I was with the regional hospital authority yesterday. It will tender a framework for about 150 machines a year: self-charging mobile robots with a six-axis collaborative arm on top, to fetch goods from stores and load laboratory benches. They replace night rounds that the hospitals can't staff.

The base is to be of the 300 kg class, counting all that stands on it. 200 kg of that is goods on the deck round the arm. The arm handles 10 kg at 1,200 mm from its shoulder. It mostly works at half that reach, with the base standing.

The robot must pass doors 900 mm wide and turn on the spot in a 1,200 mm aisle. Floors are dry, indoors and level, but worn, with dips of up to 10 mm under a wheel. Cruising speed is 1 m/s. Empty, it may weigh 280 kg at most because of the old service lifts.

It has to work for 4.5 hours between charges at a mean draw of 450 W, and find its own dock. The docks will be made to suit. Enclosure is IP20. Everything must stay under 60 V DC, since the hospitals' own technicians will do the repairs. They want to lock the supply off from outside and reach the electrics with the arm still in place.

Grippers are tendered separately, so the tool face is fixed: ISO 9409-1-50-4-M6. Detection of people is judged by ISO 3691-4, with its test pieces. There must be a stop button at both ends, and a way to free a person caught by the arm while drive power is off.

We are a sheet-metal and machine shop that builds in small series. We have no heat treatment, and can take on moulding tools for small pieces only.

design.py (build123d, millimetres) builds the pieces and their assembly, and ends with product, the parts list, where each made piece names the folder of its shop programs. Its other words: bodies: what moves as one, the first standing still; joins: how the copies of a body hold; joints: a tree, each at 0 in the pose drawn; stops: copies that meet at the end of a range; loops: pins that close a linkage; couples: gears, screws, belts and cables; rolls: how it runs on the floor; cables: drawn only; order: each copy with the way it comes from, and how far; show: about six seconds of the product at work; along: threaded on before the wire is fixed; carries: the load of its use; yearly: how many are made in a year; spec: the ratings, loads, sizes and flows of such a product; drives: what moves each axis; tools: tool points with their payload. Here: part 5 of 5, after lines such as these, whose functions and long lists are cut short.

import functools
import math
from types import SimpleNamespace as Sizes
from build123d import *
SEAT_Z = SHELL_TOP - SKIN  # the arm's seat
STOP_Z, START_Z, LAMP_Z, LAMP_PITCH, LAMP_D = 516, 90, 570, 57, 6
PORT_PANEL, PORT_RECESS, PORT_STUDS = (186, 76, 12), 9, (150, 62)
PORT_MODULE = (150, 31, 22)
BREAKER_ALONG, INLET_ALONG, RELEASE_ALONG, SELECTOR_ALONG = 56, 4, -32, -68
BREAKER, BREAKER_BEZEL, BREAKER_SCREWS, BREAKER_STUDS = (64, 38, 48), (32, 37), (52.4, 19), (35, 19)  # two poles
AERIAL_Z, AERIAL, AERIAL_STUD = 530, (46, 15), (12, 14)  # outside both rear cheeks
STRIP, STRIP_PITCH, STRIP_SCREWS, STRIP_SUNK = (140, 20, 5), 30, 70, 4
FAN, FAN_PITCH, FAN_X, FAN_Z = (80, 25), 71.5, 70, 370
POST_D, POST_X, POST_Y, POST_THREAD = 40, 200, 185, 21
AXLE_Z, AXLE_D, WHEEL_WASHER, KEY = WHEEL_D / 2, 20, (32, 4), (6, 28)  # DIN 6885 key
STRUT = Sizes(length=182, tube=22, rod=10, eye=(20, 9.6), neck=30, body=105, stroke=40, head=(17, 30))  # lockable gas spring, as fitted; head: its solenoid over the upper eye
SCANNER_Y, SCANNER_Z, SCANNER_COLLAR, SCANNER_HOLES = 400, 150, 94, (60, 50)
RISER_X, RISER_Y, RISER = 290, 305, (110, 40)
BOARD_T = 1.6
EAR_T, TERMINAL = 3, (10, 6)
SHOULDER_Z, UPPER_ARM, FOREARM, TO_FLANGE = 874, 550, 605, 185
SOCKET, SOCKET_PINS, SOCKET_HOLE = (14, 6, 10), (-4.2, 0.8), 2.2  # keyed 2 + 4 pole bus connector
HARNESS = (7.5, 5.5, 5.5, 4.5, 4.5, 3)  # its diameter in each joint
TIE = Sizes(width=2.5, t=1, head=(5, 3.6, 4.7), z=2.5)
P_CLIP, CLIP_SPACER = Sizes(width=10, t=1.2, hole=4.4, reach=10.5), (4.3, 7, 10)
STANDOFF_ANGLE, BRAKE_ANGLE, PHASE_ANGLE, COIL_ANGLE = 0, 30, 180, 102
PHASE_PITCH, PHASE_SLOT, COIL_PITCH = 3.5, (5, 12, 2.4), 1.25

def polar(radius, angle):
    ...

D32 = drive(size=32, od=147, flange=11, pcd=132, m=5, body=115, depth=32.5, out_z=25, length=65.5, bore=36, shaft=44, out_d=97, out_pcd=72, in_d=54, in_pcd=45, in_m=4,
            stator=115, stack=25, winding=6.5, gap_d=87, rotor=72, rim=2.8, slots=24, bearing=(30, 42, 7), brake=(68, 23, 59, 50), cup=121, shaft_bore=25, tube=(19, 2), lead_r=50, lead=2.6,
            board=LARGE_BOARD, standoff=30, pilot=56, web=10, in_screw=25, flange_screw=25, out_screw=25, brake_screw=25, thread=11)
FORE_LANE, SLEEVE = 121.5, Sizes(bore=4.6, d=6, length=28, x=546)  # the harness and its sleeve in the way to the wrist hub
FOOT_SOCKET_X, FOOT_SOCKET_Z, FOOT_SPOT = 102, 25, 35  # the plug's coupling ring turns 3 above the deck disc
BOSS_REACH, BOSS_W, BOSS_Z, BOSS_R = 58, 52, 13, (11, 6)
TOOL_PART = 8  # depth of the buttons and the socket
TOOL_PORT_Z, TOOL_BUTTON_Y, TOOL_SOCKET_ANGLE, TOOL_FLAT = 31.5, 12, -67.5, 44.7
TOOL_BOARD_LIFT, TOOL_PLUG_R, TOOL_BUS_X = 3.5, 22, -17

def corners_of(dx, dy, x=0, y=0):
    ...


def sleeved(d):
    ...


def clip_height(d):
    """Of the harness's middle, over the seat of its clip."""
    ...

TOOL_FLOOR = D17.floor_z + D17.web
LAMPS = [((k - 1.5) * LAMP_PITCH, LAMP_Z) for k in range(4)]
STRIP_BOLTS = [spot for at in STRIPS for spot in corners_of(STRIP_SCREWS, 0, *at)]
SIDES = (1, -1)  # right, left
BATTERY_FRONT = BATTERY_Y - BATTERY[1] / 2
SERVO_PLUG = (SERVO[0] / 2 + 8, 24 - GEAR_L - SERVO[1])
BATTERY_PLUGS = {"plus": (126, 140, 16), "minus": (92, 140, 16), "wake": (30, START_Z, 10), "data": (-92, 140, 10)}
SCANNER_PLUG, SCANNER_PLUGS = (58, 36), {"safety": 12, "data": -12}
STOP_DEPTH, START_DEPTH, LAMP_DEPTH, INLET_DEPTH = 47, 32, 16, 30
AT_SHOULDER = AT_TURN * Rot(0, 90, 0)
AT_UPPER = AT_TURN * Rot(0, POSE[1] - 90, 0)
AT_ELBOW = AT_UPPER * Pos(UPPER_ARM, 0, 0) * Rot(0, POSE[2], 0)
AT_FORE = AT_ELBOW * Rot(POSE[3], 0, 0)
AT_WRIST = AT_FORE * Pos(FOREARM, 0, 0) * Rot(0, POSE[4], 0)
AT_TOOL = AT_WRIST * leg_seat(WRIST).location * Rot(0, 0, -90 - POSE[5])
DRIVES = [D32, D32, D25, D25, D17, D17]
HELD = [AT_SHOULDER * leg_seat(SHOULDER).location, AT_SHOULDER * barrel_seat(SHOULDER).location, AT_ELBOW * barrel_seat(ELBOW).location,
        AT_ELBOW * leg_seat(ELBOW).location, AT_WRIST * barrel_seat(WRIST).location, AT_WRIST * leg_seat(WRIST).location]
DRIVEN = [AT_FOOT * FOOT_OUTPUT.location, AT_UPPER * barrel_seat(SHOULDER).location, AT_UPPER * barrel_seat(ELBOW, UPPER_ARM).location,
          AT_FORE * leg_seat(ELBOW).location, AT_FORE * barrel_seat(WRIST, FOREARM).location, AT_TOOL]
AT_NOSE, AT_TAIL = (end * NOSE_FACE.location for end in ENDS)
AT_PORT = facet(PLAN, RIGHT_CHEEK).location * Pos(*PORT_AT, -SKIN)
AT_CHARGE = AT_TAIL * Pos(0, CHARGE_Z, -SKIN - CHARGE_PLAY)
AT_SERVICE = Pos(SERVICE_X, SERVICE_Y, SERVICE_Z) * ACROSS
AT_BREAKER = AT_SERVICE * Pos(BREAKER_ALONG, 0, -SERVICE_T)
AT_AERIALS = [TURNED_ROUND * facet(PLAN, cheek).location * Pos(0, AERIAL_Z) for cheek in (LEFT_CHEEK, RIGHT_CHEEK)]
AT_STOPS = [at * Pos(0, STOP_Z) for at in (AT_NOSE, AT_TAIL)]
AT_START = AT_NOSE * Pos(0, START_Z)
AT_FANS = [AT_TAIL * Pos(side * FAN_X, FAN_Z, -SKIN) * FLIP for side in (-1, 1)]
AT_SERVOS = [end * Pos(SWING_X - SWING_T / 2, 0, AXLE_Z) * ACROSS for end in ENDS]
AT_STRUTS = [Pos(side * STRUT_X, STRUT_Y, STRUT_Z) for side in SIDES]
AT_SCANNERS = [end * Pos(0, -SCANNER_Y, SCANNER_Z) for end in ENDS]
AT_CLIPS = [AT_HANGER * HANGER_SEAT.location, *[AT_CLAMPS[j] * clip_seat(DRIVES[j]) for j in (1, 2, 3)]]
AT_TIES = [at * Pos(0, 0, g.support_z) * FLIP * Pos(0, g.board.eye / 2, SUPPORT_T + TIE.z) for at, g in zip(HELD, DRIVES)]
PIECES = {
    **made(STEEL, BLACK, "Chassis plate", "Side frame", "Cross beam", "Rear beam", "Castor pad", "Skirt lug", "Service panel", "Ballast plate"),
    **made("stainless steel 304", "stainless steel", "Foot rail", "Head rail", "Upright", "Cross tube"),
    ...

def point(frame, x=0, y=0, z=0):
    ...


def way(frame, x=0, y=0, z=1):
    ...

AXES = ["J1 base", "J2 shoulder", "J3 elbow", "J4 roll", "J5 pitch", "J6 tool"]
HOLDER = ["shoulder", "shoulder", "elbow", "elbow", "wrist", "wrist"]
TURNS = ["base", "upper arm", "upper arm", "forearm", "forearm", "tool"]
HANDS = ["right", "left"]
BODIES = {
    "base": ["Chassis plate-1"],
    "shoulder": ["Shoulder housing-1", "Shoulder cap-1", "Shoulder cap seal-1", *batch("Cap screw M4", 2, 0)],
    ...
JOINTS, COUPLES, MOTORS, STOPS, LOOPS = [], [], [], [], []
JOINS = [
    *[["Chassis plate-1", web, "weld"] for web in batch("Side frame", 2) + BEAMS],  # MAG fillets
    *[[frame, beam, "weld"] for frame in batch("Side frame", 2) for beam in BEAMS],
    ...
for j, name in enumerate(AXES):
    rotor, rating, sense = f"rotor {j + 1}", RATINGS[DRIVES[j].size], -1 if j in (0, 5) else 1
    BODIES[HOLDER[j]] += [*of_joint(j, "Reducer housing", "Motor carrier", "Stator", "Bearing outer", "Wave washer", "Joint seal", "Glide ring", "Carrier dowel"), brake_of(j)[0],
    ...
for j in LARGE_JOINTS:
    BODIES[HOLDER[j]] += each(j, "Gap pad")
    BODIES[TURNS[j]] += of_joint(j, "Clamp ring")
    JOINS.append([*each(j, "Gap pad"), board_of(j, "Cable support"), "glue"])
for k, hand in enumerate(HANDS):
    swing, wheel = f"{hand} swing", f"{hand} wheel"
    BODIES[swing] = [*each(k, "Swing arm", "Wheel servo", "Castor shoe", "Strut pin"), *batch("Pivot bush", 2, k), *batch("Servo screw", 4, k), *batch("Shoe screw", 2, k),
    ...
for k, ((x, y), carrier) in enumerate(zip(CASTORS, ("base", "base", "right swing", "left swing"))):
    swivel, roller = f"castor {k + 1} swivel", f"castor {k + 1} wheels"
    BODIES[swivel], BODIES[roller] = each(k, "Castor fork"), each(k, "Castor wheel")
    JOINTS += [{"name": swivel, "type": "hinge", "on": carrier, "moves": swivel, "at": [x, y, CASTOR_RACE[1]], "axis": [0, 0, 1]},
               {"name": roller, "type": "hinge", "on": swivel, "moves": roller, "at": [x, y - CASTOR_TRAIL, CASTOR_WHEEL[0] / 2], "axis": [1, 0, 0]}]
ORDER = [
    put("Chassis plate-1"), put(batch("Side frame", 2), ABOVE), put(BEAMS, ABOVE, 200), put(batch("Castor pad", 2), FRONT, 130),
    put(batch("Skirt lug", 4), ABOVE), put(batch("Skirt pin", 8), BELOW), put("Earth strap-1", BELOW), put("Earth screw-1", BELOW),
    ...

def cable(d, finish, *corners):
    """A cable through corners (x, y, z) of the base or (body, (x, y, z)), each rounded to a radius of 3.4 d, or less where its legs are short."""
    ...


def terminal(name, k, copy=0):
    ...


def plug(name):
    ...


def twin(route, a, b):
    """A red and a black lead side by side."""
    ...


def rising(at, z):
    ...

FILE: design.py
def falling(at, z):
    return [(*at[:2], z), at]


def bridge(d, finish, a, b, z, *by):
    return cable(d, finish, *rising(a, z), *[(x, y, z) for x, y in by], *falling(b, z))


BAY_LEVEL, SLOT_LEVEL, LOOP_LEVEL, DECK_LEVEL, CONTROLLER_LEVEL, TOP_LEVEL = 186, 228, 300, 365, 435, 495  # heights at which the looms run
LEAD_PITCH = 2.5
INNER_ROW, OUTER_ROW = RISER_Y - 8, RISER_Y + 8  # of the cables in the nose's and the tail's riser
LANES = [RISER_X + x for x in (-13, -4, 6, 14)]  # in a side riser


def across(z, to, *by):
    """Corners at one height, and down onto a terminal."""
    return [*[(*spot, z) for spot in by], *falling(to, z)]


def riser(d, finish, a, b, at, low, high, by=()):
    return cable(d, finish, *rising(a, low), *[(*spot, low) for spot in (*by, at)], *across(high, b, at))


def from_battery(name, x, high):
    """Corners from a plug in the battery's front, back over its top, and up ahead of the cross beam."""
    plug_x, z, _ = BATTERY_PLUGS[name]
    y = BATTERY_FRONT - TERMINAL[1]
    return [(plug_x, y, z), (plug_x, y - 26, z), (plug_x, y - 26, BAY_LEVEL), (x, -OUTER_ROW, BAY_LEVEL), (x, -OUTER_ROW, high)]


def battery_lead(finish, pole, x, at, high, to, *by):
    return cable(7, finish, *from_battery(pole, x, SLOT_LEVEL + 8), (*at, SLOT_LEVEL + 8), *across(high, to, at, *by))


def from_strip(d, finish, bolt, y, high, to, *by):
    x, start, z = point(AT_CHARGE, *STRIP_BOLTS[bolt], STRIP[2] - STRIP_SUNK - 20)
    return cable(d, finish, (x, start, z), (x, y, z), *across(high, to, (x, y), *by))


def from_shell(d, finish, start, to, inward=None, high=TOP_LEVEL, by=()):
    """From the back of something in the shell, with a service loop."""
    near, far = (tuple(Vector(start) + Vector(inward or (0, -math.copysign(1, start[1]), 0)) * reach)[:2] for reach in (25, 55))
    return cable(d, finish, start, (*near, start[2]), (*near, LOOP_LEVEL), (*far, LOOP_LEVEL), (*far, high), *[(*spot, high) for spot in by], *falling(to, high))


def from_scanner(k, socket, finish, to, high):
    start, turn = (point(AT_SCANNERS[k], SCANNER_PLUGS[socket], y, SCANNER_PLUG[1]) for y in (SCANNER_PLUG[0], SCANNER_Y - RISER_Y - 12))
    return cable(5, finish, start, turn, (*turn[:2], high), *falling(to, high))


def from_panel(d, finish, start, at, high, to, *by):
    """From the back of something in the service panel, forward over the swing arm, and up the right riser."""
    return cable(d, finish, start, (at[0], *start[1:]), (*at, start[2]), *across(high, to, at, *by))


def from_wheel(k):
    at, side = AT_SERVOS[k], SIDES[k]
    up, rise = [(f"{HANDS[k]} swing", point(at, 0, y, SERVO_PLUG[1])) for y in (SERVO_PLUG[0], BAY_LEVEL + 30 - AXLE_Z)], (side * LANES[2], -12)
    return cable(8, "orange", *up, (*rise, BAY_LEVEL + 30), *across(DECK_LEVEL + 28, terminal("Wheel driver", 1, k), rise, (side * 350, -95)))


PORT_BACK = [point(AT_PORT, 0, 8, -PORT_PANEL[2] - PORT_MODULE[2] - depth) for depth in (0, 75)]
CHARGE_OUT, BATTERY_OUT, CHARGE_IN, BATTERY_IN = (point(AT_BREAKER, *spot, -BREAKER[2] - TERMINAL[1]) for spot in corners_of(*BREAKER_STUDS))
INLET_POWER, INLET_PILOT = (point(AT_SERVICE, INLET_ALONG, up, -INLET_DEPTH) for up in (-3, 7))
KEY_IN, KEY_OUT, SELECTOR_IN, SELECTOR_OUT = (point(AT_SERVICE, along + side * 4, up, -STOP_DEPTH) for along, side, up in
                                              ((RELEASE_ALONG, 1, 5), (RELEASE_ALONG, -1, -3), (SELECTOR_ALONG, 1, -3), (SELECTOR_ALONG, -1, -3)))
# Slack to draw the front skirt off
WAKE_X = BATTERY_PLUGS["wake"][0]
WAKE_LOOP = [(0, -412), (-42, -412), (-42, -380), (WAKE_X, -380), (WAKE_X, BATTERY_FRONT - TERMINAL[1])]
PORT_LOOP = [(248, -170), (300, -170), (300, -265), (365, -265), (365, -130)]
CABLES = [
    # Supply and drive rail; the leads cross the deck under the shelves
    battery_lead("red", "plus", 44, (LANES[2], -44), DECK_LEVEL - 22, terminal("Main fuse", 0)),
    battery_lead("black", "minus", 26, (LANES[2], -28), DECK_LEVEL + 2, terminal("Supply block", 3), (330, 0)),
    from_panel(7, "red", BATTERY_IN, (LANES[0], 20), DECK_LEVEL - 22, terminal("Main fuse", 1), (262, -20)),
    from_panel(7, "red", BATTERY_OUT, (LANES[1], 44), DECK_LEVEL - 22, terminal("Supply block", 1)),
    bridge(7, "red", terminal("Supply block", 5), terminal("Contactor", 0), DECK_LEVEL, (225, 215)),
    bridge(7, "red", terminal("Contactor", 1), terminal("Contactor", 0, 1), DECK_LEVEL),
    bridge(7, "red", terminal("Contactor", 1, 1), terminal("Bus block", 0), DECK_LEVEL),
    bridge(7, "black", terminal("Supply block", 4), terminal("Bus block", 3), DECK_LEVEL - 10, (225, 190), (-240, 190), (-240, 0)),
    *[bridge(2.5, "red", terminal("Precharge relay", k), terminal("Contactor", k, 1), DECK_LEVEL - 15) for k in range(2)],
    bridge(7, "orange", terminal("Bus block", 1), terminal("Wheel driver", 0, 1), DECK_LEVEL - 20),
    bridge(7, "orange", terminal("Bus block", 4), terminal("Wheel driver", 0), DECK_LEVEL - 20, (-245, -210)),
    bridge(8, "orange", terminal("Bus block", 2), terminal("Arm controller", 2), CONTROLLER_LEVEL),
    *[from_wheel(k) for k in range(2)],
    *[bridge(3, "grey", point(at, z=STRUT.length + sum(STRUT.head)), terminal("Wheel driver", 6, k), DECK_LEVEL + 20) for k, at in enumerate(AT_STRUTS)],
    # Charging
    from_strip(6, "red", 4, OUTER_ROW, DECK_LEVEL - 20, terminal("Charge relay", 0)),
    from_strip(6, "black", 0, INNER_ROW, DECK_LEVEL - 28, terminal("Charge diode", 2)),
    from_strip(3, "yellow", 3, INNER_ROW, TOP_LEVEL - 8, terminal("Safety controller", 13)),
    bridge(6, "red", terminal("Charge relay", 1), terminal("Charge diode", 0), DECK_LEVEL - 24),
    from_panel(8, "orange", INLET_POWER, (LANES[2], 30), DECK_LEVEL + 12, terminal("Charge diode", 4), (310, 90)),
    from_panel(3, "yellow", INLET_PILOT, (LANES[2], 47), TOP_LEVEL + 10, terminal("Safety controller", 14)),
    from_panel(6, "red", CHARGE_IN, (LANES[0], 4), DECK_LEVEL + 12, terminal("Charge diode", 5)),
    from_panel(6, "red", CHARGE_OUT, (LANES[1], 16), DECK_LEVEL - 10, terminal("Supply block", 2), (330, 8)),
    bridge(6, "black", terminal("Charge diode", 3), terminal("Supply block", 6), DECK_LEVEL - 28),
    # 24 V rail
    riser(5, "grey", terminal("Converter", 0), terminal("Supply block", 0), (LANES[0], 38), SLOT_LEVEL + 20, DECK_LEVEL - 30),
    riser(6, "grey", terminal("Converter", 1), terminal("Logic block", 0), (-LANES[0], -40), SLOT_LEVEL, DECK_LEVEL + 5),
    bridge(4, "grey", terminal("Logic block", 3), terminal("Wheel driver", 4), DECK_LEVEL - 30, (280, -240)),
    bridge(4, "grey", terminal("Logic block", 1), terminal("Wheel driver", 4, 1), DECK_LEVEL - 30),
    bridge(5, "grey", terminal("Logic block", 2), plug("Supply"), TOP_LEVEL - 16, (-235, -90)),
    bridge(5, "grey", terminal("Logic block", 4), terminal("Arm controller", 5), CONTROLLER_LEVEL - 10, (-240, -95)),
    # Signals
    cable(4, "grey", point(AT_START, z=-START_DEPTH), *[(x, y, START_Z) for x, y in WAKE_LOOP]),
    cable(4, "violet", *from_battery("data", -30, SLOT_LEVEL - 12), *across(SLOT_LEVEL - 12, terminal("Computer", 5), (-30, -270), (150, -148))),
    riser(4, "violet", terminal("Computer", 0), terminal("Wheel driver", 2), (LANES[0], -42), SLOT_LEVEL - 4, DECK_LEVEL + 12),
    bridge(4, "violet", terminal("Wheel driver", 3), terminal("Wheel driver", 2, 1), DECK_LEVEL - 30),
    bridge(3, "grey", terminal("Inertial unit", 0), terminal("Computer", 1), SLOT_LEVEL - 18),
    cable(6, "grey", *PORT_BACK, *[(x, y, PORT_BACK[0][2]) for x, y in PORT_LOOP], *falling(terminal("Computer", 4), PORT_BACK[0][2])),
    riser(5, "grey", terminal("Computer", 2), plug("Computer"), (0, -INNER_ROW), SLOT_LEVEL + 20, TOP_LEVEL - 22, [(140, -140)]),
    riser(5, "green", terminal("Computer", 3), terminal("Router", 6), (14, -INNER_ROW), SLOT_LEVEL + 20, TOP_LEVEL - 16, [(150, -152)]),
    # Safety
    *[bridge(4, "yellow", terminal("Contactor", 2, k), terminal("Safety controller", 8 - 2 * k), TOP_LEVEL - 8 - 8 * k) for k in range(2)],
    *[bridge(5, "yellow", terminal("Wheel driver", 5, k), terminal("Safety controller", 5 - k), TOP_LEVEL - 10) for k in range(2)],
    bridge(3, "yellow", terminal("Charge relay", 2), terminal("Safety controller", 9), TOP_LEVEL + 13),
    bridge(3, "yellow", terminal("Charge diode", 1), terminal("Safety controller", 11), TOP_LEVEL + 5),
    from_panel(4, "yellow", KEY_IN, (LANES[3], 40), TOP_LEVEL + 5, terminal("Safety controller", 12)),
    cable(3, "yellow", KEY_OUT, (LANES[3], *KEY_OUT[1:]), (LANES[3], *SELECTOR_IN[1:]), SELECTOR_IN),
    from_panel(4, "yellow", SELECTOR_OUT, (LANES[3], 22), CONTROLLER_LEVEL, terminal("Arm controller", 6)),
    *twin(lambda *lead: bridge(*lead, TOP_LEVEL + 3, (-245, 205)), terminal("Precharge relay", 2), plug("Precharge")),
    *twin(functools.partial(riser, at=(20, INNER_ROW), low=BAY_LEVEL - 20, high=TOP_LEVEL), terminal("Sounder", 0), plug("Sounder")),
    *[from_scanner(k, "safety", "yellow", terminal("Safety controller", 10 * k), TOP_LEVEL + 7) for k in range(2)],
    *[from_scanner(k, "data", "green", terminal("Router", 5 - k), TOP_LEVEL + 13) for k in range(2)],
    from_shell(4, "yellow", point(AT_STOPS[0], z=-STOP_DEPTH), terminal("Safety controller", 1), high=TOP_LEVEL + 13),
    from_shell(4, "yellow", point(AT_STOPS[1], z=-STOP_DEPTH), terminal("Safety controller", 7)),
    *[from_shell(3, "black", point(at, z=-AERIAL_STUD[1]), terminal("Router", 3 - k), way(at, z=-1), TOP_LEVEL + 3, [(SIDES[k] * (POST_X + 50), 60)]) for k, at in enumerate(AT_AERIALS)],
    *[lead for k, spot in enumerate(LAMPS) for lead in twin(from_shell, point(AT_NOSE, *spot, -LAMP_DEPTH), plug(f"Lamp {k + 1}"))],
    *[lead for k, at in enumerate(AT_FANS) for lead in twin(from_shell, point(at, 28, -34, FAN[1]), plug(f"Fan {2 - k}"))],
    bridge(4, "grey", plug("Safety"), terminal("Safety controller", 3), TOP_LEVEL - 8),
    bridge(4, "grey", plug("Router"), terminal("Router", 1), TOP_LEVEL - 8),
    bridge(4, "yellow", terminal("Safety controller", 2), terminal("Arm controller", 3), TOP_LEVEL - 8),
    bridge(5, "green", terminal("Router", 0), terminal("Arm controller", 4), TOP_LEVEL - 16),
]


def on(body, frame, *spots):
    return [(body, point(frame, *spot)) for spot in spots]


def in_housing(j, *spots):
    return on(HOLDER[j], (AT_SHOULDER, AT_ELBOW, AT_WRIST)[j // 2], *spots)


def from_socket(j, side, reach):
    """Corners straight out of one of a drive board's two bus sockets."""
    g = DRIVES[j]
    (x, y), top = g.board.socket, g.board_z - BOARD_T - SOCKET[2]
    return on(HOLDER[j], HELD[j], (x, side * y, top), (x, side * y, top - reach))


def from_tube(j, reach):
    """Corners out of a cable tube's back, through the tie and straight on."""
    middle, tied = -DRIVES[j].board.eye / 2, -sleeved(HARNESS[j]) / 2
    return on(HOLDER[j], AT_TIES[j], (0, middle, -50), (0, tied, -15), (0, tied, TIE.width / 2), (0, tied, TIE.width / 2 + reach))


def through_clip(j):
    """Corners out of a cable tube's front and through the clip on the link."""
    axis = -math.sqrt((DRIVES[j].out_pcd / 2) ** 2 - P_CLIP.reach ** 2)
    return on(TURNS[j], AT_CLIPS[j], *[(x, -P_CLIP.reach, clip_height(HARNESS[j])) for x in (axis, 25)])


# The arm's harness crosses over in each T housing, from one cartridge's tube to the other's board.
TO_BOARD = [
    from_tube(0, 24) + in_housing(0, (55, -70, 0)) + from_socket(1, -1, 42)[::-1],
    from_tube(1, 20) + in_housing(1, (30, -55, -5)) + from_socket(0, 1, 14)[::-1],
    from_tube(2, 36) + from_socket(3, 1, 7)[::-1],
    from_tube(3, 15) + in_housing(3, (43, -14, -27), (43, -58, -27)) + from_socket(2, -1, 26)[::-1],
    from_tube(4, 20) + from_socket(5, 1, 10)[::-1],
    from_tube(5, 9.5) + in_housing(5, (19, -38, 1)) + from_socket(4, -1, 33)[::-1],
]
BOARD_TO_BOARD = [
    from_socket(1, 1, 25) + in_housing(1, (30, -53, 9)) + from_socket(0, -1, 14)[::-1],
    from_socket(2, 1, 19) + in_housing(2, (29, -54, 9)) + from_socket(3, -1, 8)[::-1],
    from_socket(4, 1, 17) + from_socket(5, -1, 10)[::-1],
]
UPPER_RUN = through_clip(1) + on("upper arm", AT_UPPER, (120, 156, 0), (330, 128, 0)) + through_clip(2)[::-1]
FORE_RUN = through_clip(3) + on("forearm", AT_FORE, (310, 95, 0), (480, 116, 0), (SLEEVE.x - 5, FORE_LANE, 0), (FOREARM - 26, FORE_LANE, 0), (FOREARM, 144, 0))
TOOL_LANE = TOOL_FLOOR + TOOL_BOARD_LIFT + BOARD_T + 1.8
TOOL_RUN = on("tool", AT_TOOL, (0, 0, TOOL_LANE - 3 * HARNESS[5]), (0, 0, TOOL_LANE), (TOOL_BUS_X, 0, TOOL_LANE))
PENDANT_Z = SEAT_Z + FOOT_SOCKET_Z

CABLES += [
    cable(HARNESS[0], "black", terminal("Arm controller", 0), point(DRIVEN[0], z=D32.floor_z), *TO_BOARD[0]),
    cable(HARNESS[1], "black", *TO_BOARD[1][::-1], *UPPER_RUN, *TO_BOARD[2]),
    cable(HARNESS[3], "black", *TO_BOARD[3][::-1], *FORE_RUN, *TO_BOARD[4]),
    cable(HARNESS[5], "black", *TO_BOARD[5][::-1], *TOOL_RUN),
    *[cable(d, "black", *corners) for d, corners in zip(HARNESS[::2], BOARD_TO_BOARD)],
    cable(2.5, "grey", *on("tool", AT_TOOL, *[(*polar(r, TOOL_SOCKET_ANGLE), TOOL_LANE) for r in (TOOL_PLUG_R, TOOL_FLAT - TOOL_PART)])),
    cable(5, "grey", *rising(terminal("Arm controller", 1), PENDANT_Z - 12), (FOOT_SOCKET_X - 35, 0, PENDANT_Z), (FOOT_SOCKET_X - 12, 0, PENDANT_Z)),
    *[cable(0.9, colour, *on("tool", AT_TOOL, *[(x, side * TOOL_BUTTON_Y + pin, TOOL_LANE) for x in (TOOL_PLUG_R, BOSS_REACH - TOOL_PART)]))
      for side in SIDES for colour, pin in (("red", -0.6), ("black", 0.6))],
]
for j, g in enumerate(DRIVES):
    phase = [(g.phase_way, g.stack_z - g.stack - g.winding), (g.phase_way, g.back_z - 5), (g.phase_lead, g.board_z + 12), (g.phase_lead, g.board_z)]
    CABLES += [cable(g.lead, colour, *on(HOLDER[j], HELD[j], *[(x, y + k * PHASE_PITCH, z) for (x, y), z in phase])) for k, colour in enumerate(("blue", "green", "yellow"), -1)]
    # The brake's leads pass the board's edge, and loop over into a socket on its open side.
    rim, edge, top = polar(g.brake[0] / 2, COIL_ANGLE), polar(g.board.d / 2 + 1, COIL_ANGLE), g.board_z - BOARD_T
    coil = [(rim, g.back_z - 4), (edge, g.back_z - 4), (edge, top - 11), (g.coil_lead, top - 11), (g.coil_lead, top)]
    CABLES += [cable(1, colour, *on(HOLDER[j], HELD[j], *[(x + dx, y, z) for (x, y), z in coil])) for colour, (dx, _) in zip(("red", "black"), corners_of(COIL_PITCH, 0))]

product = {
    "name": "Self-charging mobile manipulator",
    "yearly": 150,
    "pieces": PIECES,
    "bodies": BODIES,
    "joins": JOINS,
    "joints": JOINTS,
    "stops": STOPS,
    "loops": LOOPS,
    "couples": COUPLES,
    "drives": MOTORS,
    "tools": [{"on": "Tool flange-1", "at": point(AT_WRIST, TO_FLANGE), "payload_kg": 10}],
    "carries": [{"on": ["Deck disc-1"], "newtons": 2000}],  # what is left of the base's 300 kg beside enclosure and arm
    "rolls": {"along": [0, 1, 0], "wheels": [*[[f"{hand} wheel", f"Tyre-{k + 1}"] for k, hand in enumerate(HANDS)], *[[f"castor {k + 1} wheels", f"Castor wheel-{k + 1}"] for k in range(4)]]},
    # 51.2 V supply, 63 A, 10 mm2: battery (woken by the start button), 80 A fuse, first pole of the breaker in the service panel, supply block.
    # Charging, 58.4 V 25 A, 4 mm2: strips and charge relay, or hand inlet; then charge diode, the breaker's second pole, 32 A fuse in the supply block. So the breaker cuts off battery and both chargers.
    # The middle strip and the inlet's pilot pins go to the safety controller. It closes the charge relay only on the dock, opens it before the base leaves, and keeps the wheels' torque off while the hand lead is in.
    # The diodes keep strips and inlet dead and report a fault; they need no power, so the hand lead charges a flat battery.
    # Drive rail: supply block, two contactors in series, bus block; from there 4 mm2 to both wheel drivers (30 A fuses) and the arm controller (20 A). The precharge relay bridges the second contactor before it closes.
    # 24 V rail, 10 A, on in every stop: converter to logic block, and from there to both wheel drivers, the arm controller and the interface board,
    # which feeds computer, safety controller, router, sounder, two fans, four lamps and the precharge relay.
    # Wheel motors: one hybrid cable each (phases, brake, encoder) to its driver, whose brake output also frees that side's gas spring. Inertial unit and service ports: to the computer.
    # CAN from the computer: to both wheel drivers, and to the battery, which reports charge, current, cell voltages and temperature, and warns before it cuts off.
    # Ethernet: both scanners' scans, by which the base maps and docks, the computer and the arm controller meet at the router; two coaxial leads go from there to the aerials.
    # Safety controller, all in two channels: stop buttons, scanners (which it feeds, and whose fields it switches by speed and direction), each wheel's encoder and safe torque off,
    # the arm controller, the contactors' coils and mirror contacts, and the release key. A scanner makes the drives brake and hold under power (stop category 2).
    # A button makes them brake, then closes all eight brakes and drops both contactors (category 1). While the arm works, the wheels' torque is off.
    # Rescue, with both contactors open: the key, while it is held, frees what the selector beside it names, the wheels or one joint. For a joint it puts 24 V on the harness's release core, which reaches only the brake coils.
    # That joint's board first shorts its motor's phases, so the loaded arm sinks at about 5 degrees a second at most, and closes the brake again if it runs faster.
    # Arm, 48 V, 24 V (2 A fuse), release, return and CAN: arm controller, J2 board, J1 board, J4 board, J3 board, J6 board, J5 board, and with 24 V and CAN only to the tool board; the plugs' housings go on after threading.
    # Its fine-stranded ETFE cores lie in a braided sleeve. Each joint twists it along the cable tube, between a tie on the cable support and a clip or bush on the link, so no plug is twisted or pulled.
    # Its power cores are 4 mm2 to the shoulder, 2.5 to the elbow and 1.5 to the wrist; the 24 V and release cores are 0.5 mm2, and the tool's cores 0.25.
    # Tool board: 24 V at 0.5 A, two outputs, two inputs and two analogue inputs on the tool socket; it also reads both guide buttons.
    # Each drive board has its motor's three phases (2.5 mm2, 0.75 in the wrist), its brake's coil (48 V chopped to 24, or the release core), and a reader at each of its two encoder rings. The pendant socket goes to the arm controller.
    "cables": CABLES,
    "order": ORDER,
    "show": [
        {"move": {"roll": 400}, "seconds": 1.5},
        {"move": {"J1 base": 45, "J2 shoulder": 12, "J3 elbow": 10, "J4 roll": 5, "J5 pitch": -14, "J6 tool": -180}, "seconds": 1.5},
        {"move": {"J1 base": 140, "J2 shoulder": -35, "J3 elbow": -15, "J4 roll": 90, "J5 pitch": 40, "J6 tool": 185}, "seconds": 2.2},
        {"move": {name: 0 for name in AXES}, "seconds": 1.8},
    ],
    "spec": {"grams": 264000, "volts": 51.2, "watts": 450, "run_hours": 4.5, "ip": 20, "mates": [["Tool flange-1", "PCD 50"]]},
}
